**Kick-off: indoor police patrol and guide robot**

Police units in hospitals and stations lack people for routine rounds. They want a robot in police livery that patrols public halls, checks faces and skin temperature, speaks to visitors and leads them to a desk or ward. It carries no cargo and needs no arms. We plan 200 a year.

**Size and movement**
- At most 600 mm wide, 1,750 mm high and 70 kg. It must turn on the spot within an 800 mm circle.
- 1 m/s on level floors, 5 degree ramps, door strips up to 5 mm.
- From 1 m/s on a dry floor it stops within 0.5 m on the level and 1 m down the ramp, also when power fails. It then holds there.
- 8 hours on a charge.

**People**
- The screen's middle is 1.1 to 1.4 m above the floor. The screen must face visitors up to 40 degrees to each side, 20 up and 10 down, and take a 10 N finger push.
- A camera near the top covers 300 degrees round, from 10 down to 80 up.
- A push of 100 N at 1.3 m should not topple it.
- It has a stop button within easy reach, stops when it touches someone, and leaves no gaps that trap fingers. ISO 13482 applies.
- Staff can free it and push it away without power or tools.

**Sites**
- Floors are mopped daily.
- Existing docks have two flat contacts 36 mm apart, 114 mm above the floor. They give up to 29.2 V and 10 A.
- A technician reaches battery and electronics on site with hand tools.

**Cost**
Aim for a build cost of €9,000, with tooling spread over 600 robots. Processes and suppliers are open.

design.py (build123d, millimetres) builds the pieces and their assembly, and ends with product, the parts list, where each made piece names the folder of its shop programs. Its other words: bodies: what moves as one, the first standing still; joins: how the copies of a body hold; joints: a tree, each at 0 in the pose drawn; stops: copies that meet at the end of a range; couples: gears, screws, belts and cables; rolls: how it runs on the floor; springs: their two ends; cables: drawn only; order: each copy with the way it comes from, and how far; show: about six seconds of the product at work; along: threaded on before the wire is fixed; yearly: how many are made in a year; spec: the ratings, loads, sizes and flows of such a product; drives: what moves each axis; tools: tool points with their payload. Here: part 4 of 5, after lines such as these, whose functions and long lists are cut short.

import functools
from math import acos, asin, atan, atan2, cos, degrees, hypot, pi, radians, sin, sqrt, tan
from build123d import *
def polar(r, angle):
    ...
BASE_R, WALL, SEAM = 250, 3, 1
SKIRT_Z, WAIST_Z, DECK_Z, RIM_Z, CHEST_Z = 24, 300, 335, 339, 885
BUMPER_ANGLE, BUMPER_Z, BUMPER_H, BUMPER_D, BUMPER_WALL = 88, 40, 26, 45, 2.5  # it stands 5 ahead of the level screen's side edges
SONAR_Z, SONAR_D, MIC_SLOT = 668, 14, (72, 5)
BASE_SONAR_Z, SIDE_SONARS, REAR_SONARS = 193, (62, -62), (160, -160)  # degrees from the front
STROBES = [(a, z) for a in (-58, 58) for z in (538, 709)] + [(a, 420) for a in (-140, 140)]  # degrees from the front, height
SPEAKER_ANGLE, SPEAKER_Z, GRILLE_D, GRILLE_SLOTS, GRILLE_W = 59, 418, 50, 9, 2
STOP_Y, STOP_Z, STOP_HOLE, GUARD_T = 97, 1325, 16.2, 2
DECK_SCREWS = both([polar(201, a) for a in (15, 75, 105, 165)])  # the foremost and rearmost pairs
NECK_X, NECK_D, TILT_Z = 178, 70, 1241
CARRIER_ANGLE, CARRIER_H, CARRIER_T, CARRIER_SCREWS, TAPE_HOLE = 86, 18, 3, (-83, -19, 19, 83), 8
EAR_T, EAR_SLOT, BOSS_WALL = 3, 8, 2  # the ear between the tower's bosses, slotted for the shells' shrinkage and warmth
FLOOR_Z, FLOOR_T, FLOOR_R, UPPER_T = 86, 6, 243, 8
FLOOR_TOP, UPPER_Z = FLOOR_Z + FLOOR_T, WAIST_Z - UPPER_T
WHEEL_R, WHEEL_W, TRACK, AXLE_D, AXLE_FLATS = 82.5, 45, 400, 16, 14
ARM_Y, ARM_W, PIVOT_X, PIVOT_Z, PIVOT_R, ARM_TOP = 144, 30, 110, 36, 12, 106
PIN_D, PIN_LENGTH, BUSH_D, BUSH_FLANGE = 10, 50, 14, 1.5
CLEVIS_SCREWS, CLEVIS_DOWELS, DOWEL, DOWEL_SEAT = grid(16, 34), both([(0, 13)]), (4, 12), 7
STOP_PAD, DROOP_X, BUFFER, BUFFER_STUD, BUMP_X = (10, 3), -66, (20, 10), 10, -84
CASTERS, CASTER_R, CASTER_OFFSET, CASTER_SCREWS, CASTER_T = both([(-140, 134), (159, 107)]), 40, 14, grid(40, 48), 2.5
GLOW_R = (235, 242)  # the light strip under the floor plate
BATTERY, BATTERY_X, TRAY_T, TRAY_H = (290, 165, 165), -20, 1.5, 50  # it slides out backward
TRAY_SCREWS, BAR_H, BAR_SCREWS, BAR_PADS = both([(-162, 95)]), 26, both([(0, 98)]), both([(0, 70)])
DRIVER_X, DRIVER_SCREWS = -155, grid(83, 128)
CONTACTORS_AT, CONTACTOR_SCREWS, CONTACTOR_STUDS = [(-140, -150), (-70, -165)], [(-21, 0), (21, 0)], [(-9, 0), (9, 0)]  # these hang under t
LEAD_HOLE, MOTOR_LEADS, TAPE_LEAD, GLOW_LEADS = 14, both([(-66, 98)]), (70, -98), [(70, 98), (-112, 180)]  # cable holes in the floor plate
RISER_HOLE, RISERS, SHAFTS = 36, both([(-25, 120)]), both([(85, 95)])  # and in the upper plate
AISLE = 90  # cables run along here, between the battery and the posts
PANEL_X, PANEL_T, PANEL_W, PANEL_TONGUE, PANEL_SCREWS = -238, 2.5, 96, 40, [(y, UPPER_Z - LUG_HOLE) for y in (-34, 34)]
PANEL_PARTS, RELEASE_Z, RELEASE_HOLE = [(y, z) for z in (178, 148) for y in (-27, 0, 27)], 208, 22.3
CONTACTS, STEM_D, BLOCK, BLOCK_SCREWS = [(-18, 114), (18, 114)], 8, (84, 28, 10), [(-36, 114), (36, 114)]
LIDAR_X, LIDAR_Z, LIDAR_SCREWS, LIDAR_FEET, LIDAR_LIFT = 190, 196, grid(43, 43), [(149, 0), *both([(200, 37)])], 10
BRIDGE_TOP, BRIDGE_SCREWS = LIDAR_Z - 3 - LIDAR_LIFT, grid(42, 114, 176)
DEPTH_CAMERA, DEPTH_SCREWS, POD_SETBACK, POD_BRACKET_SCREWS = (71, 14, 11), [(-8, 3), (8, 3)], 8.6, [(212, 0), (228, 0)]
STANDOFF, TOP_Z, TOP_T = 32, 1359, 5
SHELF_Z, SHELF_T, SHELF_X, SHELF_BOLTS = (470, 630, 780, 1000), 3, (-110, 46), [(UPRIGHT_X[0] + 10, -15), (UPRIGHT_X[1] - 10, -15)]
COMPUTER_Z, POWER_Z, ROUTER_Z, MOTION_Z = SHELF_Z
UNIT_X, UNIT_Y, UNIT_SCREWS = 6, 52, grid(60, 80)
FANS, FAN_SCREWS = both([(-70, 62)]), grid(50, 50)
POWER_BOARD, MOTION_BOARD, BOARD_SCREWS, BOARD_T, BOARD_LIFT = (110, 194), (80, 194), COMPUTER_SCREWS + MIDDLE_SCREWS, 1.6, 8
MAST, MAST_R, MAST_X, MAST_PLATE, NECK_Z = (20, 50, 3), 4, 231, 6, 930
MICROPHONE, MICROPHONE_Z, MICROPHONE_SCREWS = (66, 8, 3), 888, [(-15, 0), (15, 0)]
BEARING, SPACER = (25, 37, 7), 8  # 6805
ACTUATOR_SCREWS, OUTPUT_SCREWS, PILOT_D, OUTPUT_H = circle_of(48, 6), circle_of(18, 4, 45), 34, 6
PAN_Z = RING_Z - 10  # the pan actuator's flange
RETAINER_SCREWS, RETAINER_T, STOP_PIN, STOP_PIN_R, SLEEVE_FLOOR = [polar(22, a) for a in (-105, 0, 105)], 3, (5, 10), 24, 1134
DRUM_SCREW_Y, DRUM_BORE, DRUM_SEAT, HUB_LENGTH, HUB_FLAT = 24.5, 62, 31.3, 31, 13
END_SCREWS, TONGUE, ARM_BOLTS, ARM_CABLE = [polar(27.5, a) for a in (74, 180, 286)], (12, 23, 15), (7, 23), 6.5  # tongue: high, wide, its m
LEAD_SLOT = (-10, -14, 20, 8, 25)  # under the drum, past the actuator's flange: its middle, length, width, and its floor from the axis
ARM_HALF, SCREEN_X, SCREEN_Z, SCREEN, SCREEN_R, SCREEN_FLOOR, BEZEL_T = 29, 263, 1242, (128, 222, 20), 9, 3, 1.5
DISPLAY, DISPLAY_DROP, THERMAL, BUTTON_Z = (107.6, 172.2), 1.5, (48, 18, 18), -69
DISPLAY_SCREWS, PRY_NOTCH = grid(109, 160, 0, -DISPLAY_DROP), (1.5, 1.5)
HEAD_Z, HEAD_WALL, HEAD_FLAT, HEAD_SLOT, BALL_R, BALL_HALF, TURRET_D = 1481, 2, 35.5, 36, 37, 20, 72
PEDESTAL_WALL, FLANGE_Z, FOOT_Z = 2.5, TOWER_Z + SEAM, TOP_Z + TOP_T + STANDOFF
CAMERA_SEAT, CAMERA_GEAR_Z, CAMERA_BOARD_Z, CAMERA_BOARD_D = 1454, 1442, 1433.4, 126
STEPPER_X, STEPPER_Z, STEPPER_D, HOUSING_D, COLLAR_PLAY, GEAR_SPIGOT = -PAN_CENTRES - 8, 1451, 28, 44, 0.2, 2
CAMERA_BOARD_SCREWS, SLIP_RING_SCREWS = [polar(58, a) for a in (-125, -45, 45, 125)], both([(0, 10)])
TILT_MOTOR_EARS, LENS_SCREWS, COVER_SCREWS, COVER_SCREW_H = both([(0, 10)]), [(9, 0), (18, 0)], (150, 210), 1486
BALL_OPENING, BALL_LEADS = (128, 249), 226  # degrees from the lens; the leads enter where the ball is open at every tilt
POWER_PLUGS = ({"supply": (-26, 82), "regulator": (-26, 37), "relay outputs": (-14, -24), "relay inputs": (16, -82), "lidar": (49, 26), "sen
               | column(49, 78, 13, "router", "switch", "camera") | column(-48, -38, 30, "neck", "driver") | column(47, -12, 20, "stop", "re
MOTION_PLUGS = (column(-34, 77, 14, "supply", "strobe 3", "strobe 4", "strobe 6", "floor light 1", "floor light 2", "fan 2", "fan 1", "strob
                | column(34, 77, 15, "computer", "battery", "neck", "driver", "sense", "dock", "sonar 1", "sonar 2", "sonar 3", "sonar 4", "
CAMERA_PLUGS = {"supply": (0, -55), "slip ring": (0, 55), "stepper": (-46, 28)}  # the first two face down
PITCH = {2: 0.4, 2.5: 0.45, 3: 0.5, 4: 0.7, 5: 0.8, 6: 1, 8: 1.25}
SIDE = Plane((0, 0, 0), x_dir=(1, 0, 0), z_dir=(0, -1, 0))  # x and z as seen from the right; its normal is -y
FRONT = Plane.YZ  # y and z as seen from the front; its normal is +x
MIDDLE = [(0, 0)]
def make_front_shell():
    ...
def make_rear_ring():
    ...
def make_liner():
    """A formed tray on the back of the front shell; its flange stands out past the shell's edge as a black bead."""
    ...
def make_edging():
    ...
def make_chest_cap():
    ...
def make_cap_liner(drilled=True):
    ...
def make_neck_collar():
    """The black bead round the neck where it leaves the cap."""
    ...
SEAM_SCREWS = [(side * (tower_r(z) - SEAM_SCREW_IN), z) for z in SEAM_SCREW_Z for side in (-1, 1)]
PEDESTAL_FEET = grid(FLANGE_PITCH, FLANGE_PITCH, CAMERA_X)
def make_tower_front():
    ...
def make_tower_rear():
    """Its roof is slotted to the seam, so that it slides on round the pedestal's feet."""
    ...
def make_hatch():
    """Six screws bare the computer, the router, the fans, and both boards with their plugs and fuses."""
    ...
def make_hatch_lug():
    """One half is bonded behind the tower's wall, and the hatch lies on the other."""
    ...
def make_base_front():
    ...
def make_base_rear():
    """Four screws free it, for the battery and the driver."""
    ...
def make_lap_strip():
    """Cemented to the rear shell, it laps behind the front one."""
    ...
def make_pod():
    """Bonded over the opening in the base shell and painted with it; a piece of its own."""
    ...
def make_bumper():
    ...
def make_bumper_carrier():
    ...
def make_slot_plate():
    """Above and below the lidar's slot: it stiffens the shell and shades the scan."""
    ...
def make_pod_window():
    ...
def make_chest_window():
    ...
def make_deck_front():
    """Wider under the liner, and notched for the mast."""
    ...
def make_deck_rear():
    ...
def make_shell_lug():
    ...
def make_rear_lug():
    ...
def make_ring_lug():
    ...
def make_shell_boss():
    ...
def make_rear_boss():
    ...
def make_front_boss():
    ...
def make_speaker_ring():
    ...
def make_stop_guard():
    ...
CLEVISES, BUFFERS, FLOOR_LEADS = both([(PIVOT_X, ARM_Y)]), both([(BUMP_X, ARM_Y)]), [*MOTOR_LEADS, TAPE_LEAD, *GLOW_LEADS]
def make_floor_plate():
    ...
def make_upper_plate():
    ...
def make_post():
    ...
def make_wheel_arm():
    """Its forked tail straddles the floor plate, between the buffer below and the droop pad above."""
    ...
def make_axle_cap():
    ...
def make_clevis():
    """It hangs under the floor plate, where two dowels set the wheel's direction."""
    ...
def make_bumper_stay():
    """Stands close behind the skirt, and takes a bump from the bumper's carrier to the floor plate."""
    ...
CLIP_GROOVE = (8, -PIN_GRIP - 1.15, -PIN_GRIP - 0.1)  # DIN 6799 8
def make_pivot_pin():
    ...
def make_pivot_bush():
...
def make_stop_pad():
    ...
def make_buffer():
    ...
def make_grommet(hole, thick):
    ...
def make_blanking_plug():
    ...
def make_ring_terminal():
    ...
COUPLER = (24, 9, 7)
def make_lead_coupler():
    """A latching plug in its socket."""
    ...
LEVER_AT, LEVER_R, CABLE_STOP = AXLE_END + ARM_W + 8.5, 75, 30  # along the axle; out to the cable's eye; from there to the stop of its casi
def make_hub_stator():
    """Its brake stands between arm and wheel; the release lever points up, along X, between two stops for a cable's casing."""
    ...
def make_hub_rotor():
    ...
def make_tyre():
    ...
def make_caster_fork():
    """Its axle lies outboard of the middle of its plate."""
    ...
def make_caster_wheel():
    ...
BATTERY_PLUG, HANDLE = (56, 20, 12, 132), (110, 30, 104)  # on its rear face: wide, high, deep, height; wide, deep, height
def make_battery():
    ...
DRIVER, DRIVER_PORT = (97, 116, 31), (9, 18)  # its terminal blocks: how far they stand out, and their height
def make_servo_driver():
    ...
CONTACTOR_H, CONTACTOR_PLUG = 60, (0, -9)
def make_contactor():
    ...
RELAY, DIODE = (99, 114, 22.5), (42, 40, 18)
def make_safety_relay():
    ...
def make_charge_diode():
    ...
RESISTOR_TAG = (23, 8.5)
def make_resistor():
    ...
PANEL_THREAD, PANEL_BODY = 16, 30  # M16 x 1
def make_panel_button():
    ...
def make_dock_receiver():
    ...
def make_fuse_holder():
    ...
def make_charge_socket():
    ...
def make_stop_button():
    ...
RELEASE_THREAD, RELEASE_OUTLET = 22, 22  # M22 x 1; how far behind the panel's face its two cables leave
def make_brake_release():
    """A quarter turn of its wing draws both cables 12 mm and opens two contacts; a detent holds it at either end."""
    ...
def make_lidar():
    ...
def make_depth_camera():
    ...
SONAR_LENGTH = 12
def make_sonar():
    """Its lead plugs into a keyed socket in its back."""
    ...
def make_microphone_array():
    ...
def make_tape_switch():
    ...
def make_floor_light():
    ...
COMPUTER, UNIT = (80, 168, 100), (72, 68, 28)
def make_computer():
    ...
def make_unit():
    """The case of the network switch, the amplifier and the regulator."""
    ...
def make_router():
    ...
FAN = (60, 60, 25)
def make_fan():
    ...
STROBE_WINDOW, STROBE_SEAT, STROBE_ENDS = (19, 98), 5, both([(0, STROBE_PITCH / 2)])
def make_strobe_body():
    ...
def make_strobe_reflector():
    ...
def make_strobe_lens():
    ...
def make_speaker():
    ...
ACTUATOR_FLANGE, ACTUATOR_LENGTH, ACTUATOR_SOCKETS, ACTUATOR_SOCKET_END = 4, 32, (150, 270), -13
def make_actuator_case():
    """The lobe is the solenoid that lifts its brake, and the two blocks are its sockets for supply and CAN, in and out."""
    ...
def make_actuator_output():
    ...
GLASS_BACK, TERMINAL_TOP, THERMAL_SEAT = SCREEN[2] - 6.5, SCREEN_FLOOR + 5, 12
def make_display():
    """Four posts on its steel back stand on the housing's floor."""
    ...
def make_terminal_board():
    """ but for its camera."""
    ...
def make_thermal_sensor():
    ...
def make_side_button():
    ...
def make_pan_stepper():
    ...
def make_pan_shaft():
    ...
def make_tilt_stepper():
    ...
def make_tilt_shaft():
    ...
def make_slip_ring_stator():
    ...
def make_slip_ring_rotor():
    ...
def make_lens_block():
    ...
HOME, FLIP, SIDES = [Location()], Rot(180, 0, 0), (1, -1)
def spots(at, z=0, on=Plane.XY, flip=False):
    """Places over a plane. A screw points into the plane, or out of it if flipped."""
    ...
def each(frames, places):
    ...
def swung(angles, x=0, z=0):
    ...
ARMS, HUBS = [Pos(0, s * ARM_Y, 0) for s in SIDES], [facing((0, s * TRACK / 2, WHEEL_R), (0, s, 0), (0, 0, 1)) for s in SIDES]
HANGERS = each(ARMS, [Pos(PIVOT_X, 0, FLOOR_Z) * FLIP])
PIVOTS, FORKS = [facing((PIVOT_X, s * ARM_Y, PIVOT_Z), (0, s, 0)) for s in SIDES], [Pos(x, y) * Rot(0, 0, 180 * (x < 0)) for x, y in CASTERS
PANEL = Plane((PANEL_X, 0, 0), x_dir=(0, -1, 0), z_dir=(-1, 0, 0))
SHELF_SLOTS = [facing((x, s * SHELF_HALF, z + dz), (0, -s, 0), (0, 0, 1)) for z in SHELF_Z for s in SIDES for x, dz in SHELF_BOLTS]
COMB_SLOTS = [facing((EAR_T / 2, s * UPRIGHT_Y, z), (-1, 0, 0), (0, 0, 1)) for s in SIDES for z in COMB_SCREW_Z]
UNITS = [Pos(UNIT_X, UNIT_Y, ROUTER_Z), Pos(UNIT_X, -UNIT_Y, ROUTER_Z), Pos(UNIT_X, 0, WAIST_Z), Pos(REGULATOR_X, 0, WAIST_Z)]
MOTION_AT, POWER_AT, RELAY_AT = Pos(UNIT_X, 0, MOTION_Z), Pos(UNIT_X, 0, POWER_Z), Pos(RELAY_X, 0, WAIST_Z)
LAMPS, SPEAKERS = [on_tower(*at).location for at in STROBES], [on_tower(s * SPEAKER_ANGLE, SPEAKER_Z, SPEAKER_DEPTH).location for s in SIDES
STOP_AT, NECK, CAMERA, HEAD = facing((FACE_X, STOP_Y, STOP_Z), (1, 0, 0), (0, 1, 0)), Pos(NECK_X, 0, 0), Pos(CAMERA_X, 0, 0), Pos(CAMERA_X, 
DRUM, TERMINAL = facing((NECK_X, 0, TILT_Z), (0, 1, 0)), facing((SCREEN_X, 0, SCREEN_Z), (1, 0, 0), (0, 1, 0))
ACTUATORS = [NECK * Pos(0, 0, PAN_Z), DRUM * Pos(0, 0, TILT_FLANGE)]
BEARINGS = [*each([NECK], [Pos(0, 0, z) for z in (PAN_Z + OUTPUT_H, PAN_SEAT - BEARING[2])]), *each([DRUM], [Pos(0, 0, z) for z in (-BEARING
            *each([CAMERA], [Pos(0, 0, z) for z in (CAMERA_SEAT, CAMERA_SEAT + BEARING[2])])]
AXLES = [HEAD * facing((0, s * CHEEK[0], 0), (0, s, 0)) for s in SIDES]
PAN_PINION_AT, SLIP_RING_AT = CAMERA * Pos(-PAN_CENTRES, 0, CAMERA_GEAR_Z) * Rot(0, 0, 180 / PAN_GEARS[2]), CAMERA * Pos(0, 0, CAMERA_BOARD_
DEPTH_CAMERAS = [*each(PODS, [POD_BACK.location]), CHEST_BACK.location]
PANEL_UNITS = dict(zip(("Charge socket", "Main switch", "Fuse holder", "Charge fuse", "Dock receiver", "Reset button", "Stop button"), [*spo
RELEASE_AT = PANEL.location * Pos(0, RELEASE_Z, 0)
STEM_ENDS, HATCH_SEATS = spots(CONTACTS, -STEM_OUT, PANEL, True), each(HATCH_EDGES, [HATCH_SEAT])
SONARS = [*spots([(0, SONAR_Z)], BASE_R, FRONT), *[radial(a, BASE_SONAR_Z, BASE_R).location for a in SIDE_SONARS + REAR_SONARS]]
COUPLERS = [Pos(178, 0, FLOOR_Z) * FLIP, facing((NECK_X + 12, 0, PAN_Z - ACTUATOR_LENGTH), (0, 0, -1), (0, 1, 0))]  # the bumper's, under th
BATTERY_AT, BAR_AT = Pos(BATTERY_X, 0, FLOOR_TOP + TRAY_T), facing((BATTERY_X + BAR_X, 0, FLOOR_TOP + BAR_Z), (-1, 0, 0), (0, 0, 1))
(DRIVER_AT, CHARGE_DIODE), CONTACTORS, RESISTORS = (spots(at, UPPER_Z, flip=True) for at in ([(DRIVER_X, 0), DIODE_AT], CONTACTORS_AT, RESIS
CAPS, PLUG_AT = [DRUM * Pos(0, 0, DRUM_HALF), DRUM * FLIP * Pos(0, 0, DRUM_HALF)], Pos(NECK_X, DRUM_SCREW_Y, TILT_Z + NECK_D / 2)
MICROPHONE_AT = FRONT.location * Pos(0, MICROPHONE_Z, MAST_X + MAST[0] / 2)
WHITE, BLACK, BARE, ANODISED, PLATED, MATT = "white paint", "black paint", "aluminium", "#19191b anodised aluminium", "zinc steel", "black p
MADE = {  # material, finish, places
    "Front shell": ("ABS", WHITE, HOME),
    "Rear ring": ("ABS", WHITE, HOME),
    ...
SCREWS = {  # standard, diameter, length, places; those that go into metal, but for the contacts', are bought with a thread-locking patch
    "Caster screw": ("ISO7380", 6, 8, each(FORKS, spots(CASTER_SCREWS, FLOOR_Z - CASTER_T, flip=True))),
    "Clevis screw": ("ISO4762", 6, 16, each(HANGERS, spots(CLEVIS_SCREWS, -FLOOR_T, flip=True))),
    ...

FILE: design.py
def threads(d, z0, z1, at=MIDDLE, on=Plane.XY, male=False, pitch=None):
    return [{"male": male, "d": d, "pitch": pitch or PITCH[d], "from": list(on.from_local_coords((x, y, z0))), "to": list(on.from_local_coords((x, y, z1)))} for x, y in at]


def unit(bought, finish, grams, places, **more):
    return {"bought": bought, "finish": finish, "grams": grams, **more}, places


def standard(bought, places):
    return {"bought": bought}, places


def standoff(d, length, grams, places):
    return unit(f"hexagon standoff M{d} x {length}, male and female", "nickel", grams, places, material="brass", threads=threads(d, 0, -STANDOFF_STUD, male=True) + threads(d, length, standoff_floor(d, length)))


def in_panel(name, bought, finish, grams):
    return {name: unit(bought, finish, grams, [PANEL_UNITS[name]], threads=threads(PANEL_THREAD, 0, -14, male=True, pitch=1))}


HUB_MOTOR = "6.5-inch brushless hub servo motor 24 V 150 W, sealed bearings, Hall sensors, 1024-line encoder, spring-applied 4 N m brake with lever for a release cable"
CASTER, LAMP = "omni caster, 80 mm wheel with two rows of polyurethane rollers, 50 kg", "red and blue LED strobe 24 V 4 W"
ACTUATOR = "hollow-shaft joint actuator 24 V (18 to 36) 20 W, 36:1 planetary, CAN driver, absolute encoder, spring-applied brake"
PAN_STEPPER, TILT_STEPPER, SLIP_RING = "geared stepper motor 28 mm, 16:1, 12 V 2 W", "geared stepper motor 15 mm, 50:1, 12 V 1 W", "capsule slip ring, 12 ways, 2 A"
BOUGHT = {
    "Hub stator": unit(HUB_MOTOR, "steel", 1750, HUBS, material="steel"),
    "Hub rotor": unit(HUB_MOTOR, BLACK, 1300, HUBS, material="aluminium"),
    "Tyre": unit(HUB_MOTOR, "black rubber", 420, HUBS, material="rubber"),
    "Caster fork": unit(CASTER, PLATED, 140, FORKS, material="steel"),
    "Caster wheel": unit(CASTER, "grey plastic", 190, each(FORKS, spots([(CASTER_OFFSET, CASTER_R)], 0, SIDE))),
    "Pivot clip": standard(f"DIN6799 {CLIP_GROOVE[0]}", each(PIVOTS, [Pos(0, 0, PIN_LENGTH / 2 + CLIP_GROOVE[1] + 0.025) * Rot(0, 0, 180)])),
    "Clevis dowel": standard("ISO2338 {}x{}".format(*DOWEL), each(HANGERS, spots(CLEVIS_DOWELS, DOWEL_SEAT - DOWEL[1]))),
    "Bump buffer": unit("rubber buffer 20 x 10 with M6 stud, 500 N", "black rubber", 9, spots(BUFFERS[::-1], FLOOR_Z), material="rubber", threads=threads(6, 0, BUFFER_STUD, male=True)),
    "Droop pad": standard("FOOT 10x3", each(ARMS, [Pos(DROOP_X, 0, FLOOR_TOP) * FLIP])),
    "Battery pad": standard("FOOT 10x3", each([BAR_AT], spots(BAR_PADS))),
    "Grommet": unit("grommet 10 x 14", "black rubber", 1, spots(FLOOR_LEADS, FLOOR_Z), material="rubber"),
    "Riser grommet": unit("grommet 32 x 36", "black rubber", 4, spots(RISERS + SHAFTS, UPPER_Z), material="rubber"),
    "Cap ring": standard("ORING {}x{}".format(*CAP_RING), each(CAPS, [Pos(0, 0, sum(CAP_GROOVE[1:]) / 2)])),
    "Plug ring": standard("ORING {}x{}".format(*PLUG_RING), [PLUG_AT * Pos(0, 0, sum(PLUG_GROOVE[1:]) / 2)]),
    "Clinch nut": standard("CLINCH M4", spots(LIDAR_FEET, BRIDGE_TOP - 2, flip=True) + spots(FAN_NUTS, MOTION_Z - SHELF_T, flip=True) + each([BAR_AT], spots(BAR_SCREWS, -TRAY_T, flip=True))),
    "Battery": unit("lithium iron phosphate pack 25.6 V 60 Ah with handle, protection board, thermistor and CAN gauge", "blue plastic", 13000, [BATTERY_AT]),
    "Servo driver": unit("two-channel hub servo driver 24 V (20 to 36), 15 A a channel, CAN, chopper, forward-limit input, two brake outputs that hold at half voltage", BLACK, 420, [DRIVER_AT], material="aluminium"),
    "Contactor": unit("DC contactor 50 A with mirror contact, coil 24 V 1.5 W", MATT, 150, CONTACTORS),
    "Safety relay": unit("two-channel safety relay 24 V 2 W for stop buttons, three force-guided paths of 6 A, monitored reset", "yellow plastic", 190, [RELAY_AT]),
    "Brake resistor": unit("aluminium-housed brake resistor 5 ohm, size HS25", "#b8962e anodised aluminium", 15, RESISTORS[:1], material="aluminium"),
    "Precharge resistor": unit("aluminium-housed resistor 10 ohm, size HS25", "#b8962e anodised aluminium", 15, RESISTORS[1:], material="aluminium"),
    "Charge diode": unit("ideal diode module with two inputs, 24 V 20 A, and an input-present signal", BLACK, 60, [CHARGE_DIODE], material="aluminium"),
    **in_panel("Main switch", "latching main switch 16 mm, 24 V 10 A", "steel", 20),
    **in_panel("Fuse holder", "panel fuse holder with 30 A fuse", MATT, 20),
    **in_panel("Charge socket", "GX16 charging socket 7 A", "nickel", 18),
    **in_panel("Charge fuse", "panel fuse holder with 15 A fuse", MATT, 20),
    **in_panel("Dock receiver", "infrared receiver for the dock's two beams, 16 mm, 5 V", MATT, 12),
    **in_panel("Reset button", "push button 16 mm, 24 V 2 A", "blue plastic", 15),
    **in_panel("Stop button", "latching emergency stop button 16 mm, two closed contacts, 24 V 3 A", "#b8322e plastic", 20),
    "Ring nut": unit("panel nut M16 x 1", "nickel", 2, spots(PANEL_PARTS, -PANEL_T - 3, PANEL) + [STOP_AT * Pos(0, 0, -WALL - 3)], material="brass", threads=threads(PANEL_THREAD, 0, 3, pitch=1)),
    "Brake release": unit("quarter-turn release knob 22 mm for two Bowden cables, with detent and two closed contacts, 24 V 2 A", "yellow plastic", 60, [RELEASE_AT], threads=threads(RELEASE_THREAD, 0, -14, male=True, pitch=1)),
    "Release nut": unit("panel nut M22 x 1", "nickel", 4, [RELEASE_AT * Pos(0, 0, -PANEL_T - 3)], material="brass", threads=threads(RELEASE_THREAD, 0, 3, pitch=1)),
    "Contact clip": standard(f"DIN6799 {STEM_GROOVE[0]}", each(spots(CONTACTS, BLOCK[2] + STEM_GROOVE[1] + 0.05, PANEL), [Rot(0, 0, -90)])),
    "Ring terminal": unit("ring terminal M4, 2.5 mm2", "tin", 1, each(STEM_ENDS, [Rot(0, 0, -90)]), material="copper"),
    "Contact washer": standard("DIN137 4", each(STEM_ENDS, [Pos(0, 0, TERMINAL_T)])),
    "Lead coupler": unit("sealed and keyed in-line plug and socket, four ways, 5 A, on an adhesive mount", "white plastic", 2, COUPLERS),
    "Lidar": unit("planar lidar 5 V 2 W", MATT, 105, [Pos(LIDAR_X, 0, LIDAR_Z)], threads=threads(3, 0, 6, LIDAR_SCREWS)),
    "Depth camera": unit("stereo depth camera, USB, 5 V 2 W", MATT, 25, DEPTH_CAMERAS, material="aluminium", threads=threads(3, 0, 4.5, DEPTH_SCREWS)),
    "Sonar": unit("ultrasonic sensor 5 V", MATT, 6, SONARS),
    "Microphone array": unit("linear array of four microphones, USB, 5 V", "green plastic", 4, [MICROPHONE_AT]),
    "Tape switch": unit("four-wire bumper tape switch 24 V", "yellow plastic", 45, HOME),
    "Floor light": unit("blue LED strip 24 V 5 W", "#1830ff plastic", 25, swung((0, 180))),
    "Deck standoff": standoff(4, STANDOFF, 11, spots(DECK_SCREWS, WAIST_Z)),
    "Lidar standoff": standoff(4, LIDAR_LIFT, 4, spots(LIDAR_FEET, BRIDGE_TOP)),
    "Pedestal standoff": standoff(4, STANDOFF, 11, spots(PEDESTAL_FEET, TOP_Z + TOP_T)),
    "Board standoff": standoff(3, BOARD_LIFT, 2, each([POWER_AT, MOTION_AT], spots(BOARD_SCREWS))),
    "Slot nut": unit("slot nut M5 with spring ball, for slot 6", PLATED, 3, SHELF_SLOTS + COMB_SLOTS, material="steel", threads=threads(5, -0.8, -5.4)),
    "Computer": unit("fanless navigation computer 24 V 45 W", BLACK, 1900, [Pos(UNIT_X, 0, COMPUTER_Z)], material="aluminium"),
    "Router": unit("cellular and wireless router 12 V 6 W", BLACK, 280, UNITS[:1], material="aluminium"),
    "Network switch": unit("network switch 12 V 3 W with passive PoE", BLACK, 180, UNITS[1:2], material="aluminium"),
    "Amplifier": unit("audio amplifier 24 V, 2 x 8 W", BLACK, 160, UNITS[2:3], material="aluminium"),
    "Regulator": unit("buck-boost converter, 18 to 36 V in, 24 V 5 A out", BLACK, 260, UNITS[3:], material="aluminium"),
    "Fan": unit("fan 60 x 25, 24 V 1.5 W", MATT, 55, spots(FANS, MOTION_Z)),
    "Strobe body": unit(LAMP, MATT, 45, LAMPS),
    "Strobe reflector": unit(LAMP, "chrome", 10, LAMPS),
    "Strobe lens": unit(LAMP, "clear", 8, LAMPS),
    "Strobe nut": standard("ISO4032 M3", each(LAMPS, spots(STROBE_ENDS, -WALL - 0.04, flip=True))),
    "Speaker": unit("loudspeaker 50 mm, 8 ohm 8 W", BLACK, 110, SPEAKERS, material="steel"),
    "Seam insert": standard("INSERT M4x6", spots(SEAM_SCREWS, EAR_T / 2, FRONT, True)),
    "Hatch insert": standard("INSERT M4x6", each(HATCH_SEATS, [Pos(0, 0, -0.05)])),
    "Ball insert": standard("INSERT M3x4", AXLES),
    "Actuator case": unit(ACTUATOR, BLACK, 215, ACTUATORS, material="aluminium"),
    "Actuator output": unit(ACTUATOR, "steel", 50, ACTUATORS, material="steel", threads=threads(3, OUTPUT_H, OUTPUT_H - 8, OUTPUT_SCREWS)),
    "Outer ring": standard("BEARING 6805", BEARINGS),
    "Inner ring": standard("BEARING 6805", BEARINGS),
    "Small outer ring": standard("BEARING 623", AXLES),
    "Small inner ring": standard("BEARING 623", AXLES),
    "Stop pin": standard("ISO2338 {}x{}".format(*STOP_PIN), [NECK * Pos(-STOP_PIN_R, 0, STOP_PIN_Z)]),
    "Blanking plug": unit("blanking plug 8 mm", MATT, 0.3, [Pos(NECK_X, -DRUM_SCREW_Y, TILT_Z + NECK_D / 2)]),
    "Display": unit("8-inch open-frame touch display 800 x 1280, 5 V 3 W", "#3f63d0 plastic", 200, [TERMINAL], material="glass", threads=threads(3, SCREEN_FLOOR, SCREEN_FLOOR + 7, DISPLAY_SCREWS)),
    "Terminal board": unit("face recognition module with camera, passive PoE, 12 V 6 W", "green plastic", 60, [TERMINAL]),
    "Thermal sensor": unit("thermal array sensor 5 V", BLACK, 30, [TERMINAL * SCREEN_TOP.location], material="aluminium"),
    "Side button": unit("push button 7 mm, 5 V", "dark grey plastic", 1, [TERMINAL * SCREEN_SIDE.location]),
    "Pan stepper": unit(PAN_STEPPER, PLATED, 32, [CAMERA * Pos(0, 0, STEPPER_Z)], material="steel"),
    "Pan shaft": unit(PAN_STEPPER, "brass", 2, [PAN_PINION_AT], material="brass"),
    "Tilt stepper": unit(TILT_STEPPER, PLATED, 11, [HEAD * TILT_MOTOR.location], material="steel", threads=threads(2, 0, -2, TILT_MOTOR_EARS)),
    "Tilt shaft": unit(TILT_STEPPER, "steel", 0.5, [HEAD * TILT_MOTOR.location], material="steel"),
    "Slip ring stator": unit(SLIP_RING, MATT, 7, [SLIP_RING_AT], threads=threads(2, 0, 3, SLIP_RING_SCREWS)),
    "Slip ring rotor": unit(SLIP_RING, MATT, 3, [SLIP_RING_AT]),
    "Lens block": unit("network camera block 1920 x 1080, 12 V 3 W", MATT, 35, [HEAD], threads=threads(2, 13, 9, LENS_SCREWS, SIDE)),
}
PLACES = {name: row[-1] for name, row in (MADE | SCREWS | BOUGHT).items()}


def placed(name, part=None):
    part = part or make_screw(*SCREWS[name][:3])
    return [place * part for place in PLACES[name]]


# ---------------------------------------------------------------- cables
# A sheathed cable is one line whatever its cores, and a stepper's four wires are two; the plugs at the units and boards, and the ties on uprights and posts, are left out
RED, DARK, GREY, BLUE = "red plastic", "black rubber", "grey plastic", "blue plastic"
LANES = [(RISERS[0][0] + dx, abs(RISERS[0][1]) + dy) for dy in (-6, 0, 6, 12, 18) for dx in (-12, -6, 0, 6, 12)]  # between the uprights; the first 15 pass the upper plate
CELLAR, LOBBY, PORTS_Z, DRIVER_Z = 270, 360, COMPUTER_Z + 112, UPPER_Z - DRIVER_PORT[1]  # the heights at which cables cross
XH_PITCH = 2.5
TWIN = (0, -XH_PITCH, 1.5)  # from the black wire of a lamp or fan to its red one


def cable(d, finish, *route, bend=3.1):
    """Straight runs between the points, bent at a radius of so many diameters. A name in the route says which body carries the points after it."""
    body, points = "frame", []
    for item in route:
        body = item if isinstance(item, str) else body
        points += [] if isinstance(item, str) else [(body, Vector(item))]
    ways = [(b - a).normalized() for (_, a), (_, b) in zip(points, points[1:])]
    through = [(*points[0], ways[0])]
    for (body, p), before, after in zip(points[1:], ways, ways[1:]):
        reach = bend * d * tan(radians(before.get_angle(after)) / 2)
        through += [(body, p - before * reach, before), (body, p + after * reach, after)] if reach > 0.3 else [(body, p, before)]
    through.append((*points[-1], ways[-1]))
    return {"d": d, "finish": finish, "through": [[body, [round(c, 2) for c in p], [round(c, 3) for c in way]] for body, p, way in through]}


def pair(d, apart, *route):
    """A red and a black wire side by side."""
    return [cable(d, colour, *[p if isinstance(p, str) else Vector(p) + Vector(apart) * (side / 2) for p in route]) for colour, side in zip((RED, DARK), SIDES)]


def on(place, *points):
    return [(place * Pos(*p)).position for p in points]


def into_the_ball(y, end):
    return on(HEAD, *[(x, y, z) for x, z in (polar(BALL_R + 2, BALL_LEADS), polar(end, BALL_LEADS))])


def riser(side, lane, z0, z1):
    x, y = LANES[lane]
    return [(x, side * AISLE, z0), (x, side * y, z0), (x, side * y, z1), (x, side * AISLE, z1)]


def to_plug(board, plug, side, lane, z0):
    """Along a lane from the height z0, across a board, and down to a plug on it."""
    over, at = on(board, (*plug, 50 + 2.5 * lane), (*plug, BOARD_LIFT + BOARD_T))
    return [*riser(side, lane, z0, over.Z)[:3], (LANES[lane][0], side * (AISLE + 5), over.Z), over, at]


def to_power(name, *way):
    return to_plug(POWER_AT, POWER_PLUGS[name], *way)


def to_motion(name, *way):
    return to_plug(MOTION_AT, MOTION_PLUGS[name], *way)


def first_pins(name):
    """Between the first two of the three pins of a lamp's or fan's plug."""
    x, y = MOTION_PLUGS[name]
    return x, y - XH_PITCH / 2


def from_computer(y, z, way=-1):
    """From a port in its rear or front face."""
    return on(Pos(UNIT_X, y, 0), (way * COMPUTER[0] / 2, 0, COMPUTER_Z + 30), (way * 76, 0, COMPUTER_Z + 30), (way * 76, 0, z))


def from_unit(k, x, y, z):
    top = on(UNITS[k], (x, y, UNIT[2]))[0]
    return [top, (top.X, top.Y, z)]

def from_driver(x, side, y=AISLE):
    """From a terminal in its side."""
    return [(DRIVER_X + x, side * reach, DRIVER_Z) for reach in (DRIVER[1] / 2 + DRIVER_PORT[0], y)]


def before_driver(y, x):
    """From a terminal in its front."""
    return [(reach, y, DRIVER_Z) for reach in (DRIVER_X + DRIVER[0] / 2 + DRIVER_PORT[0], x)]


def under(place, terminal, z):
    """Down from a terminal of a unit that hangs under the upper plate."""
    return on(place, terminal, (*terminal[:2], UPPER_Z - z))


def from_stud(k, stud, z):
    return under(CONTACTORS[k], (*CONTACTOR_STUDS[stud], CONTACTOR_H), z)


def from_resistor(k, end, z):
    return under(RESISTORS[k], (end * RESISTOR_TAG[0], 0, RESISTOR_TAG[1]), z)


def from_battery(y, dz, reach, to):
    """Back from its plug, then aside."""
    x, z = -BATTERY[0] / 2 - BATTERY_PLUG[2], BATTERY_PLUG[3] + dz
    return on(BATTERY_AT, (x, y, z), (x - reach, y, z), (x - reach, to, z))


def behind(name, dx, dz, reach):
    return on(PANEL_UNITS[name], (dx, dz, -PANEL_BODY), (dx, dz, -PANEL_BODY - reach))


def shaft(side, dx, dy, z0, z1):
    return [(SHAFTS[side > 0][0] + dx, SHAFTS[side > 0][1] + dy, z) for z in (z0, z1)]


def motor_lead(side, name):
    x, y = MOTOR_LEADS[side > 0]
    return cable(7, DARK, f"{name} arm", (0, side * (ARM_Y - ARM_W / 2), WHEEL_R), (-6, y, 56), "frame", (x, y, 52), (x, y, DRIVER_Z), *before_driver(side * 16, x)[::-1])


def strobe_lead(k):
    (angle, z), side = STROBES[k], 1 if STROBES[k][0] > 0 else -1
    rear = abs(angle) > 90
    lane = 22 if rear else 23 + k % 2
    return cable(3, DARK, *on(LAMPS[k], (0, 0, 0), (0, 0, -26)), *[(48, side * LANES[lane][1], z)] * (not rear), *to_motion(f"strobe {k + 1}", side, lane, z)[not rear:])


def sonar_lead(k, lane):
    side = 1 if SONARS[k].position.Y > 0 else -1
    return cable(3, DARK, *on(SONARS[k], (0, 0, 1 - SONAR_LENGTH), (0, 0, -40)), (SONARS[k].position.X * 0.75, side * AISLE, BASE_SONAR_Z), *to_motion(f"sonar {k + 1}", side, lane, BASE_SONAR_Z))


def at_coupler(k, end, reach=16, dy=0):
    """From its plug (1) or its socket (-1)."""
    return on(COUPLERS[k], *[(end * (COUPLER[0] / 2 + x), dy, COUPLER[2] / 2) for x in (0, reach)])


def release_cable(side, name):
    """A Bowden cable, from the knob on the service panel to the lever of a wheel's brake."""
    outlet, y, z = PANEL_X + RELEASE_OUTLET, side * (TRACK / 2 + LEVER_AT), WHEEL_R + LEVER_R
    casing = cable(5, DARK, (outlet, side * 10, RELEASE_Z), (outlet, side * 75, RELEASE_Z), (-165, y, z + 8), f"{name} arm", (-80, y, z), (-CABLE_STOP, y, z), bend=10)
    return [casing, cable(1.5, "steel", f"{name} arm", (-CABLE_STOP, y, z), (-5, y, z))]


def glow_lead(k, angle, *way):
    """Under the floor plate from a light strip, and up through a grommet."""
    x, y = GLOW_LEADS[k - 1]
    start = [(*polar(GLOW_R[1] - 3, angle), z) for z in (FLOOR_Z - 6, 72)]
    return pair(1.3, TWIN, *start, *way, (x, y, 74), (x, y, 140 + 3 * k), (x - 10, AISLE, 140 + 3 * k), *to_plug(MOTION_AT, first_pins(f"floor light {k}"), 1, 6 + k, 140 + 3 * k))


PAN_TAIL, SOCKET_WAY_Z, CAMERA_BOARD_TOP = PAN_Z - ACTUATOR_LENGTH, NECK_Z + SOCKET_CABLE_Z, CAMERA_BOARD_Z + BOARD_T


def up_the_mast(side, dx, y, dz):
    """Out from under the deck, up beside the mast, and into the neck's socket."""
    x, beside_mast, z = MAST_X + dx, side * (MAST[1] / 2 + 3.5), WAIST_Z + 18 + dz
    return [(110, side * 66, LOBBY - 20 + dz), (150, beside_mast, z), (x, beside_mast, z), (x, beside_mast, SOCKET_WAY_Z + dz), (x, y, SOCKET_WAY_Z + dz), (NECK_X, y, SOCKET_WAY_Z + dz)]


def to_actuator(k, socket, reach, across=0):
    """Along its side into one of its sockets."""
    x, y = polar(24, ACTUATOR_SOCKETS[socket] + across)
    return on(ACTUATORS[k], (x, y, ACTUATOR_SOCKET_END - reach), (x, y, ACTUATOR_SOCKET_END))


def from_camera(dx, z):
    """From the plug under the camera's board, down through the roof and the top plate."""
    y = CAMERA_PLUGS["supply"][1]
    return on(CAMERA, (dx, y, CAMERA_BOARD_Z), (dx, y, FLANGE_Z + 6), (dx, -3, FLANGE_Z + 6), (dx, -3, z))


CABLES = [
    # supply and wheels
    cable(5, RED, *from_battery(-20, -4, 30, -74), (-190, -74, 178), *behind("Fuse holder", 3, 0, 18)[::-1]),
    cable(5, RED, *behind("Fuse holder", -2, -3, 28), (-180, -110, 175), *from_stud(0, 0, 180)[::-1]),
    cable(5, RED, *from_stud(0, 1, 208), *from_stud(1, 0, 208)[::-1]),
    cable(5, RED, *from_stud(1, 1, 200), (DRIVER_X + 25, -116, 200), *from_driver(25, -1, 116)[::-1]),
    cable(5, DARK, *from_battery(20, -4, 22, 100), *from_driver(-25, 1, 100)[::-1]),
    cable(2.5, RED, *from_stud(1, 0, 216), *from_resistor(1, 1, 216)[::-1]), cable(2.5, RED, *from_stud(1, 1, 221), *from_resistor(1, -1, 221)[::-1]),
    cable(3, RED, *from_driver(24, 1, 86), (-112, 128, 258), *from_resistor(0, -1, 258)[::-1]), cable(3, DARK, *from_driver(30, 1, 86), (-108, 128, 253), *from_resistor(0, 1, 253)[::-1]),
    cable(4, RED, *behind("Fuse holder", -2, 3, 14), *behind("Main switch", 0, 3, 14)[::-1]),
    cable(4, RED, *behind("Main switch", 0, -3, 28), (-180, AISLE, 175), *to_power("supply", 1, 5, 175)),
    cable(4, DARK, *from_battery(20, 4, 16, AISLE), *to_power("supply", 1, 6, 230)),
    motor_lead(1, "left"), motor_lead(-1, "right"),
    cable(4, BLUE, *before_driver(-34, -50), *to_motion("driver", -1, 0, DRIVER_Z)),
    # charging
    cable(5, GREY, *behind("Charge socket", 0, 0, 20), (-188, 130, 182), *under(CHARGE_DIODE, (-14, 12, DIODE[2]), 205)[::-1]),
    *[cable(3, colour, *on(place, (7, 0, 10), (7, 0, 30 + 5 * k)), (-203 + 5 * k, 110, 107), *under(CHARGE_DIODE, (-14, -12 * k, DIODE[2]), 150)[::-1]) for k, (colour, place) in enumerate(zip((RED, DARK), PLACES["Ring terminal"]))],
    cable(3, RED, *behind("Charge fuse", 0, -3, 22), (-186, 120, 145), *under(CHARGE_DIODE, (14, 0, DIODE[2]), 170)[::-1]),
    cable(3, RED, *from_battery(8, -4, 34, 72), (-194, 72, 151), *behind("Charge fuse", 0, 3, 14)[::-1]),
    cable(3, DARK, *from_battery(8, 4, 28, 120), *under(CHARGE_DIODE, (14, -12, DIODE[2]), 236)[::-1]),
    cable(3, GREY, *under(CHARGE_DIODE, (14, 12, DIODE[2]), 246), (-121, AISLE, 246), *to_motion("charger", 1, 2, 246)),
    cable(3, BLUE, *from_battery(-6, 7, 36, AISLE), *to_motion("battery", 1, 3, 238)),
    # stop circuit
    cable(4, GREY, *behind("Stop button", 0, 0, 30), *to_power("stop", 1, 19, STOP_Z - 50)[1:]),
    cable(3, GREY, *behind("Reset button", 0, 0, 16), (-192, -AISLE, 148), *to_power("reset", -1, 1, 148)),
    *[cable(3, GREY, *under(place, (*CONTACTOR_PLUG, CONTACTOR_H), z), *way, *to_power(f"contactor {k}", -1, 1 + k, z))
      for k, place, z, way in ((1, CONTACTORS[0], 216, [(-140, -AISLE, 216)]), (2, CONTACTORS[1], 212, [(-48, -104, 212), (-46, -AISLE, 212)]))],
    cable(4, GREY, *before_driver(-42, -78), (-56, -70, CELLAR), *to_power("driver", -1, 4, CELLAR)),
    cable(3, GREY, *on(RELEASE_AT, (0, 0, -PANEL_BODY), (0, 0, -PANEL_BODY - 12)), (-196, -AISLE, RELEASE_Z + 2), *to_power("release", -1, 6, RELEASE_Z - 4)),
    *release_cable(1, "left"), *release_cable(-1, "right"),
    *[cable(5, GREY, *on(RELAY_AT, (x, -40, RELAY[2]), (x, -40, z - WAIST_Z)), *to_power(name, -1, lane, z)) for name, x, z, lane in (("relay outputs", 20, LOBBY, 15), ("relay inputs", -20, LOBBY + 8, 16))],
    cable(3, GREY, *to_power("sense", -1, 18, POWER_Z)[:1:-1], *to_motion("sense", -1, 18, POWER_Z)[2:]),
    cable(2.6, DARK, (BASE_R + CARRIER_T, 0, BUMPER_Z), (215, 0, BUMPER_Z), *at_coupler(0, 1, 25)[::-1]),
    cable(2.6, DARK, *at_coupler(0, -1), (TAPE_LEAD[0], -60, 72), (*TAPE_LEAD, 72), (*TAPE_LEAD, 110), (40, -AISLE, 110), *to_power("bumper", -1, 5, 110)),
    # tower
    cable(5, GREY, *from_unit(3, -24, -20, LOBBY + 12), (40, -AISLE, LOBBY + 12), *to_power("regulator", -1, 21, LOBBY + 12)),
    cable(4, GREY, *from_computer(50, PORTS_Z), *to_power("computer", 1, 15, PORTS_Z)),
    cable(4, GREY, *to_power("motion", 1, 16, POWER_Z)[:1:-1], *to_motion("supply", 1, 16, POWER_Z)[2:]),
    cable(4, GREY, *from_unit(2, -24, 20, LOBBY), *to_power("amplifier", 1, 17, LOBBY)),
    cable(3.5, GREY, *from_unit(0, 0, -12, 940), *to_power("router", 1, 18, 940)),
    cable(3.5, GREY, *from_unit(1, 24, 0, 860), *to_power("switch", -1, 17, 860)),
    cable(5, BLUE, *from_unit(0, 12, -6, 850), *from_unit(1, 12, 22, 850)[::-1]),
    cable(5, BLUE, *from_computer(-50, PORTS_Z), *riser(-1, 20, PORTS_Z, 850), *from_unit(1, -20, 22, 850)[::-1]),
    cable(3, DARK, *from_computer(-60, LOBBY + 20, 1), *from_unit(2, 24, -20, LOBBY + 20)[::-1]),
    cable(4, DARK, *from_computer(35, PORTS_Z + 8), *to_motion("computer", 1, 20, PORTS_Z + 8)),
    *[strobe_lead(k) for k in range(len(STROBES))],
    *[cable(3, DARK, *on(place, (0, 0, -24), (0, 0, -70)), *from_unit(2, 0, 20 * side, SPEAKER_Z)[::-1]) for side, place in zip(SIDES, SPEAKERS)],
    *[wire for k, (x, y) in enumerate(FANS, 1) for wire in pair(1.3, TWIN, (x, y, MOTION_Z + FAN[2]), (x, y, MOTION_Z + 42), *on(MOTION_AT, *[(*first_pins(f"fan {k}"), z) for z in (42, BOARD_LIFT + BOARD_T)]))],
    # sensors and lights of the base
    cable(4, DARK, (LIDAR_X - 27.75, 0, LIDAR_Z + 10), (140, 0, LIDAR_Z + 10), (136, 40, CELLAR), *shaft(1, -8, -8, CELLAR, 440), *from_computer(60, 440, 1)[::-1]),
    cable(3, GREY, (LIDAR_X - 27.75, -14, LIDAR_Z + 16), (140, -14, LIDAR_Z + 16), (136, -50, CELLAR), *to_power("lidar", -1, 7, CELLAR)),
    *[cable(4, DARK, *on(place, (-26 * side, 0, 0), (-26 * side, 0, -22)), (136, side * AISLE, 170), *shaft(side, 0, -5 * side, 200, 430), *from_computer(30 * side, 430, 1)[::-1]) for side, place in zip(SIDES, DEPTH_CAMERAS)],
    sonar_lead(1, 0), sonar_lead(2, 8), sonar_lead(3, 1), sonar_lead(4, 9),
    cable(3, DARK, *behind("Dock receiver", 0, 0, 24), (-184, -AISLE, 154), *to_motion("dock", -1, 10, 154)),
    *glow_lead(1, 3, (140, 12, 74), (GLOW_LEADS[0][0], 60, 74)), *glow_lead(2, 123),
    # through the mast
    cable(3, DARK, (BASE_R + 1 - SONAR_LENGTH, 0, SONAR_Z), (MAST_X - 3, 0, SONAR_Z), (MAST_X - 3, 0, CELLAR + 5), (120, -40, CELLAR + 5), *to_motion("sonar 1", -1, 11, CELLAR + 5)),
    cable(3.5, DARK, *on(DEPTH_CAMERAS[2], (24, 0, 0), (24, 0, -8)), (246, 3, MAST_HOLES[1][1] + 4), (MAST_X - 4, 2, MAST_HOLES[1][1] - 9), (MAST_X, 14, 780), (MAST_X, 14, CELLAR + 5),
          *shaft(1, 8, 6, CELLAR + 5, 450), *from_computer(10, 450, 1)[::-1]),
    cable(2.5, DARK, *on(MICROPHONE_AT, (-3, -MICROPHONE[1] / 2, 1.5), (-3, -20, 3)), (244, -3, MAST_HOLES[1][1] + 7), (MAST_X + 2, -3, MAST_HOLES[1][1] - 7), (MAST_X + 2, -3, CELLAR + 5),
          *shaft(-1, -8, -6, CELLAR + 5, 456), *from_computer(-10, 456, 1)[::-1]),
    # The neck's supply and CAN leads plug into the pan actuator, and the screen's into the coupler on it. Upward from there the screen's lead has a 5 x 2.8 plug, which passes the 6.5 bores,
    # and the tilt actuator's a 6.8 x 3.2 plug, which passes the 8 bores and the slot under the actuator's flange.
    cable(3.5, GREY, *to_power("neck", 1, 21, LOBBY - 22)[::-1], *up_the_mast(1, -5, 3, -2), *to_actuator(0, 0, 70, -4.5)),
    cable(3, BLUE, *to_motion("neck", 1, 9, LOBBY - 18)[::-1], *up_the_mast(1, -1, 2, 2), *to_actuator(0, 0, 70, 4.5)),
    cable(2.5, BLUE, *from_unit(1, 0, -22, 870), *riser(-1, 12, 870, LOBBY - 20), *up_the_mast(-1, 0, -3, 0), (NECK_X + 12, -20, PAN_TAIL - 50), *at_coupler(1, -1, 8)[::-1]),
    cable(3, GREY, *to_actuator(0, 1, 50)[::-1], (NECK_X, -1.8, PAN_TAIL - 31), (NECK_X, -1.8, PAN_Z), "neck pan", (NECK_X, -1.8, SLEEVE_FLOOR + 12),
          *on(DRUM, (LEAD_SLOT[0], 48, -6), (LEAD_SLOT[0], 27.4, -6), (LEAD_SLOT[0], 27.4, TILT_FLANGE + ACTUATOR_SOCKET_END - 11)), *to_actuator(1, 0, 11)),
    cable(2.5, BLUE, *at_coupler(1, 1, 8), (NECK_X + 12, 20, PAN_TAIL - 24), (NECK_X, 1.8, PAN_TAIL - 24), (NECK_X, 1.8, PAN_Z), "neck pan", (NECK_X, 1.8, SLEEVE_FLOOR + 12),
          *on(DRUM, (0, 48, 10), (0, 20, 10), (-11, 20, 11), (-19.5, 11.5, 14)), "neck tilt", *on(DRUM, (-19.5, 0, TONGUE[2])),
          *on(TERMINAL, (*SCREEN_CABLE[0], -20), (*SCREEN_CABLE[0], 10.5), (TONGUE[2], 31, 11.5), (TONGUE[2], 35, TERMINAL_TOP))),
    # screen
    cable(2, DARK, "neck tilt", *on(TERMINAL, (0, SCREEN[1] / 2, 10), (0, 105, 10), (12, 104, 12), (20, 96, TERMINAL_TOP))),
    cable(0.5, "orange plastic", "neck tilt", *on(TERMINAL, (-20, 0, GLASS_BACK), (-20, 0, 10), (-20, 30, 10), (-20, 32, TERMINAL_TOP))),
    *pair(1, (0, 1, 1), "neck tilt", *on(TERMINAL, (5 - SCREEN[0] / 2, BUTTON_Z, 11), (-50, BUTTON_Z, 10), (-38, 28, 11), (-36, 32, TERMINAL_TOP))),
    # camera
    cable(2.5, GREY, *from_camera(-4, 1330), *to_power("camera", -1, 19, 1330)),
    cable(2.5, BLUE, *from_camera(2, 1336), *riser(-1, 13, 1336, 886), *from_unit(1, -20, -18, 886)[::-1]),
    cable(2, DARK, *on(CAMERA, (0, 0, CAMERA_BOARD_TOP), (0, 0, FLANGE_Z + 11), (*CAMERA_PLUGS["slip ring"], FLANGE_Z + 11), (*CAMERA_PLUGS["slip ring"], CAMERA_BOARD_Z))),
    *pair(1.5, (1.6, 0, 0), *on(CAMERA, (STEPPER_X - 8, 11.5, STEPPER_Z + 8), (STEPPER_X - 10, 26, STEPPER_Z + 8), (*CAMERA_PLUGS["stepper"], STEPPER_Z + 8), (*CAMERA_PLUGS["stepper"], CAMERA_BOARD_TOP))),
    cable(0.5, "orange plastic", "camera pan", *on(HEAD, (-1.5, 0, -41.5), (-1.5, 0, -39.5), (-22, -4, -37)), *into_the_ball(-6, 28), "camera tilt", *on(HEAD, (-14, -6, 6), (-2, -6, 0))),
    *pair(0.8, (0, 0.9, 0), "camera pan", *on(HEAD, (0, 1, -41.5), (-4, 1, -38.8), (-22, 8, -37)), *into_the_ball(10, 28.1))]


if __name__ == "__main__":
    assembly = Compound(children=[
        *placed("Front shell", make_front_shell()),  # Front shell
        *placed("Rear ring", make_rear_ring()),  # Rear ring
        *placed("Chest cap", make_chest_cap()),  # Chest cap
        *placed("Liner", make_liner()),  # Liner
        *placed("Cap liner", make_cap_liner()),  # Cap liner
        *placed("Neck collar", make_neck_collar()),  # Neck collar
        *placed("Edging", make_edging()),  # Edging
        *placed("Deck front", make_deck_front()),  # Deck front
        *placed("Deck rear", make_deck_rear()),  # Deck rear
        *placed("Tower front", make_tower_front()),  # Tower front
        *placed("Tower rear", make_tower_rear()),  # Tower rear
        *placed("Hatch", make_hatch()),  # Hatch
        *placed("Hatch lug", make_hatch_lug()),  # Hatch lug
        *placed("Base front", make_base_front()),  # Base front
        *placed("Base rear", make_base_rear()),  # Base rear
        *placed("Lap strip", make_lap_strip()),  # Lap strip
        *placed("Pod", make_pod()),  # Pod
        *placed("Pod window", make_pod_window()),  # Pod window
        *placed("Chest window", make_chest_window()),  # Chest window
        *placed("Slot plate", make_slot_plate()),  # Slot plate
        *placed("Bumper", make_bumper()),  # Bumper
        *placed("Bumper carrier", make_bumper_carrier()),  # Bumper carrier
        *placed("Bumper stay", make_bumper_stay()),  # Bumper stay
        *placed("Shell lug", make_shell_lug()),  # Shell lug
        *placed("Rear lug", make_rear_lug()),  # Rear lug
        *placed("Ring lug", make_ring_lug()),  # Ring lug
        *placed("Shell boss", make_shell_boss()),  # Shell boss
        *placed("Front boss", make_front_boss()),  # Front boss
        *placed("Rear boss", make_rear_boss()),  # Rear boss
        *placed("Speaker ring", make_speaker_ring()),  # Speaker ring
        *placed("Stop guard", make_stop_guard()),  # Stop guard
        *placed("Floor plate", make_floor_plate()),  # Floor plate
        *placed("Upper plate", make_upper_plate()),  # Upper plate
        *placed("Post", make_post()),  # Post
        *placed("Wheel arm", make_wheel_arm()),  # Wheel arm
        *placed("Axle cap", make_axle_cap()),  # Axle cap
        *placed("Clevis", make_clevis()),  # Clevis
        *placed("Pivot pin", make_pivot_pin()),  # Pivot pin
        *placed("Pivot bush", make_pivot_bush()),  # Pivot bush
        *placed("Wheel spring", make_wheel_spring()),  # Wheel spring
        *placed("Spring post", make_spring_post()),  # Spring post
        *placed("Battery tray", make_battery_tray()),  # Battery tray
        *placed("Battery clamp", make_battery_clamp()),  # Battery clamp
        *placed("Battery bar", make_battery_bar()),  # Battery bar
        *placed("Lidar bridge", make_lidar_bridge()),  # Lidar bridge
        *placed("Lidar plate", make_lidar_plate()),  # Lidar plate
        *placed("Pod bracket", make_pod_bracket()),  # Pod bracket
        *placed("Chest bracket", make_chest_bracket()),  # Chest bracket
        *placed("Service panel", make_service_panel()),  # Service panel
        *placed("Contact block", make_contact_block()),  # Contact block
        *placed("Charging contact", make_charging_contact()),  # Charging contact
        *placed("Upright", make_upright()),  # Upright
        *placed("Shelf", make_shelf()),  # Shelf
        *placed("Top plate", make_top_plate()),  # Top plate
        *placed("Seam comb", make_seam_comb()),  # Seam comb
        *placed("Mast", make_mast()),  # Mast
        *placed("Mast foot", make_mast_foot()),  # Mast foot
        *placed("Mast head", make_mast_head()),  # Mast head
        *placed("Neck socket", make_neck_socket()),  # Neck socket
        *placed("Neck ring", make_neck_ring()),  # Neck ring
        *placed("Outer spacer", make_outer_spacer()),  # Outer spacer
        *placed("Inner spacer", make_inner_spacer()),  # Inner spacer
        *placed("Bearing retainer", make_bearing_retainer()),  # Bearing retainer
        *placed("Neck sleeve", make_neck_sleeve()),  # Neck sleeve
        *placed("Drum", make_drum()),  # Drum
        *placed("Tilt hub", make_tilt_hub()),  # Tilt hub
        *placed("Drum end", make_drum_end()),  # Drum end
        *placed("Drum cap", make_drum_cap()),  # Drum cap
        *placed("Drum plug", make_drum_plug()),  # Drum plug
        *placed("Arm tongue", make_arm_tongue()),  # Arm tongue
        *placed("Shutter", make_shutter()),  # Shutter
        *placed("Screen arm", make_screen_arm()),  # Screen arm
        *placed("Screen housing", make_screen_housing()),  # Screen housing
        *placed("Bezel", make_bezel()),  # Bezel
        *placed("Display gasket", make_display_gasket()),  # Display gasket
        *placed("Pedestal", make_pedestal()),  # Pedestal
        *placed("Camera bearing housing", make_camera_bearing_housing()),  # Camera bearing housing
        *placed("Camera spindle", make_camera_spindle()),  # Camera spindle
        *placed("Pan gear", make_pan_gear()),  # Pan gear
        *placed("Pan pinion", make_pan_pinion()),  # Pan pinion
        *placed("Tilt gear", make_tilt_gear()),  # Tilt gear
        *placed("Tilt pinion", make_tilt_pinion()),  # Tilt pinion
        *placed("Camera yoke", make_camera_yoke()),  # Camera yoke
        *placed("Camera cover", make_camera_cover()),  # Camera cover
        *placed("Camera ball", make_camera_ball()),  # Camera ball
        *placed("Rotor arm", make_rotor_arm()),  # Rotor arm
        *placed("Power board", make_power_board()),  # Power board
        *placed("Motion board", make_motion_board()),  # Motion board
        *placed("Camera board", make_camera_board()),  # Camera board
        *placed("Hub stator", make_hub_stator()),  # Hub stator
        *placed("Hub rotor", make_hub_rotor()),  # Hub rotor
        *placed("Tyre", make_tyre()),  # Tyre
        *placed("Caster fork", make_caster_fork()),  # Caster fork
        *placed("Caster wheel", make_caster_wheel()),  # Caster wheel
        *placed("Pivot clip", make_clip(CLIP_GROOVE[0], 16, 1)),  # Pivot clip
        *placed("Clevis dowel", make_dowel(*DOWEL)),  # Clevis dowel
        *placed("Bump buffer", make_buffer()),  # Bump buffer
        *placed("Droop pad", make_stop_pad()),  # Droop pad
        *placed("Battery pad", make_stop_pad()),  # Battery pad
        *placed("Grommet", make_grommet(LEAD_HOLE, FLOOR_T)),  # Grommet
        *placed("Riser grommet", make_grommet(RISER_HOLE, UPPER_T)),  # Riser grommet
        *placed("Cap ring", make_o_ring(*CAP_RING)),  # Cap ring
        *placed("Plug ring", make_o_ring(*PLUG_RING)),  # Plug ring
        *placed("Clinch nut", make_clinch_nut()),  # Clinch nut
        *placed("Battery", make_battery()),  # Battery
        *placed("Servo driver", make_servo_driver()),  # Servo driver
        *placed("Contactor", make_contactor()),  # Contactor
        *placed("Safety relay", make_safety_relay()),  # Safety relay
        *placed("Brake resistor", make_resistor()),  # Brake resistor
        *placed("Precharge resistor", make_resistor()),  # Precharge resistor
        *placed("Charge diode", make_charge_diode()),  # Charge diode
        *placed("Main switch", make_panel_button()),  # Main switch
        *placed("Fuse holder", make_fuse_holder()),  # Fuse holder
        *placed("Charge socket", make_charge_socket()),  # Charge socket
        *placed("Charge fuse", make_fuse_holder()),  # Charge fuse
        *placed("Dock receiver", make_dock_receiver()),  # Dock receiver
        *placed("Reset button", make_panel_button()),  # Reset button
        *placed("Stop button", make_stop_button()),  # Stop button
        *placed("Ring nut", make_nut(PANEL_THREAD, 19, 3)),  # Ring nut
        *placed("Brake release", make_brake_release()),  # Brake release
        *placed("Release nut", make_nut(RELEASE_THREAD, 27, 3)),  # Release nut
        *placed("Ring terminal", make_ring_terminal()),  # Ring terminal
        *placed("Contact clip", make_clip(STEM_GROOVE[0], 14, 0.9)),  # Contact clip
        *placed("Contact washer", make_spring_washer()),  # Contact washer
        *placed("Lead coupler", make_lead_coupler()),  # Lead coupler
        *placed("Lidar", make_lidar()),  # Lidar
        *placed("Depth camera", make_depth_camera()),  # Depth camera
        *placed("Sonar", make_sonar()),  # Sonar
        *placed("Microphone array", make_microphone_array()),  # Microphone array
        *placed("Tape switch", make_tape_switch()),  # Tape switch
        *placed("Floor light", make_floor_light()),  # Floor light
        *placed("Deck standoff", make_standoff(4, 7, STANDOFF)),  # Deck standoff
        *placed("Lidar standoff", make_standoff(4, 7, LIDAR_LIFT)),  # Lidar standoff
        *placed("Pedestal standoff", make_standoff(4, 7, STANDOFF)),  # Pedestal standoff
        *placed("Board standoff", make_standoff(3, 5.5, BOARD_LIFT)),  # Board standoff
        *placed("Slot nut", make_slot_nut()),  # Slot nut
        *placed("Computer", make_computer()),  # Computer
        *placed("Router", make_router()),  # Router
        *placed("Network switch", make_unit()),  # Network switch
        *placed("Amplifier", make_unit()),  # Amplifier
        *placed("Regulator", make_unit()),  # Regulator
        *placed("Fan", make_fan()),  # Fan
        *placed("Strobe body", make_strobe_body()),  # Strobe body
        *placed("Strobe reflector", make_strobe_reflector()),  # Strobe reflector
        *placed("Strobe lens", make_strobe_lens()),  # Strobe lens
        *placed("Strobe nut", make_nut(3, 5.5, 2.4)),  # Strobe nut

        *placed("Speaker", make_speaker()),  # Speaker
        *placed("Seam insert", make_insert(4, 6)),  # Seam insert
        *placed("Hatch insert", make_insert(4, 6)),  # Hatch insert
        *placed("Ball insert", make_insert(3, 4)),  # Ball insert
        *placed("Actuator case", make_actuator_case()),  # Actuator case
        *placed("Actuator output", make_actuator_output()),  # Actuator output
        *placed("Outer ring", make_outer_ring(BEARING)),  # Outer ring
        *placed("Inner ring", make_inner_ring(BEARING)),  # Inner ring
        *placed("Small outer ring", make_outer_ring(SMALL_BEARING)),  # Small outer ring
        *placed("Small inner ring", make_inner_ring(SMALL_BEARING)),  # Small inner ring
        *placed("Stop pin", make_dowel(*STOP_PIN)),  # Stop pin
        *placed("Blanking plug", make_blanking_plug()),  # Blanking plug
        *placed("Display", make_display()),  # Display
        *placed("Terminal board", make_terminal_board()),  # Terminal board
        *placed("Thermal sensor", make_thermal_sensor()),  # Thermal sensor
        *placed("Side button", make_side_button()),  # Side button
        *placed("Pan stepper", make_pan_stepper()),  # Pan stepper
        *placed("Pan shaft", make_pan_shaft()),  # Pan shaft
        *placed("Tilt stepper", make_tilt_stepper()),  # Tilt stepper
        *placed("Tilt shaft", make_tilt_shaft()),  # Tilt shaft
        *placed("Slip ring stator", make_slip_ring_stator()),  # Slip ring stator
        *placed("Slip ring rotor", make_slip_ring_rotor()),  # Slip ring rotor
        *placed("Lens block", make_lens_block()),  # Lens block
        *placed("Caster screw"),  # Caster screw
        *placed("Clevis screw"),  # Clevis screw
        *placed("Stay screw"),  # Stay screw
        *placed("Axle screw"),  # Axle screw
        *placed("Post foot screw"),  # Post foot screw
        *placed("Post head screw"),  # Post head screw
        *placed("Spring post screw"),  # Spring post screw
        *placed("Clamp screw"),  # Clamp screw
        *placed("Tray screw"),  # Tray screw
        *placed("Bar screw"),  # Bar screw
        *placed("Driver screw"),  # Driver screw
        *placed("Relay screw"),  # Relay screw
        *placed("Resistor screw"),  # Resistor screw
        *placed("Contactor screw"),  # Contactor screw
        *placed("Diode screw"),  # Diode screw
        *placed("Panel screw"),  # Panel screw
        *placed("Block screw"),  # Block screw
        *placed("Contact screw"),  # Contact screw
        *placed("Bridge screw"),  # Bridge screw
        *placed("Lidar plate screw"),  # Lidar plate screw
        *placed("Lidar screw"),  # Lidar screw
        *placed("Pod bracket screw"),  # Pod bracket screw
        *placed("Depth camera screw"),  # Depth camera screw
        *placed("Carrier screw"),  # Carrier screw
        *placed("Floor lug screw"),  # Floor lug screw
        *placed("Top lug screw"),  # Top lug screw
        *placed("Front shell screw"),  # Front shell screw
        *placed("Rear ring screw"),  # Rear ring screw
        *placed("Rear shell screw"),  # Rear shell screw
        *placed("Upright foot screw"),  # Upright foot screw
        *placed("Upright head screw"),  # Upright head screw
        *placed("Shelf screw"),  # Shelf screw
        *placed("Comb screw"),  # Comb screw
        *placed("Deck screw"),  # Deck screw
        *placed("Board screw"),  # Board screw
        *placed("Unit screw"),  # Unit screw
        *placed("Fan screw"),  # Fan screw
        *placed("Seam screw"),  # Seam screw
        *placed("Hatch screw"),  # Hatch screw
        *placed("Strobe screw"),  # Strobe screw
        *placed("Speaker screw"),  # Speaker screw
        *placed("Mast screw"),  # Mast screw
        *placed("Liner screw"),  # Liner screw
        *placed("Microphone screw"),  # Microphone screw
        *placed("Chest bracket screw"),  # Chest bracket screw
        *placed("Cover screw"),  # Cover screw
        *placed("Socket screw"),  # Socket screw
        *placed("Ring screw"),  # Ring screw
        *placed("Actuator screw"),  # Actuator screw
        *placed("Retainer screw"),  # Retainer screw
        *placed("Sleeve screw"),  # Sleeve screw
        *placed("Drum screw"),  # Drum screw
        *placed("Hub screw"),  # Hub screw
        *placed("Drum end screw"),  # Drum end screw
        *placed("Arm screw"),  # Arm screw
        *placed("Screen screw"),  # Screen screw
        *placed("Terminal screw"),  # Terminal screw
        *placed("Thermal screw"),  # Thermal screw
        *placed("Display screw"),  # Display screw
        *placed("Pedestal screw"),  # Pedestal screw
        *placed("Housing screw"),  # Housing screw
        *placed("Stepper screw"),  # Stepper screw
        *placed("Camera board screw"),  # Camera board screw
        *placed("Gear screw"),  # Gear screw
        *placed("Slip ring screw"),  # Slip ring screw
        *placed("Turret screw"),  # Turret screw
        *placed("Rotor arm screw"),  # Rotor arm screw
        *placed("Tilt motor screw"),  # Tilt motor screw
        *placed("Tilt gear screw"),  # Tilt gear screw
        *placed("Ball screw"),  # Ball screw
        *placed("Lens screw"),  # Lens screw
        *placed("Dome screw"),  # Dome screw
    ])
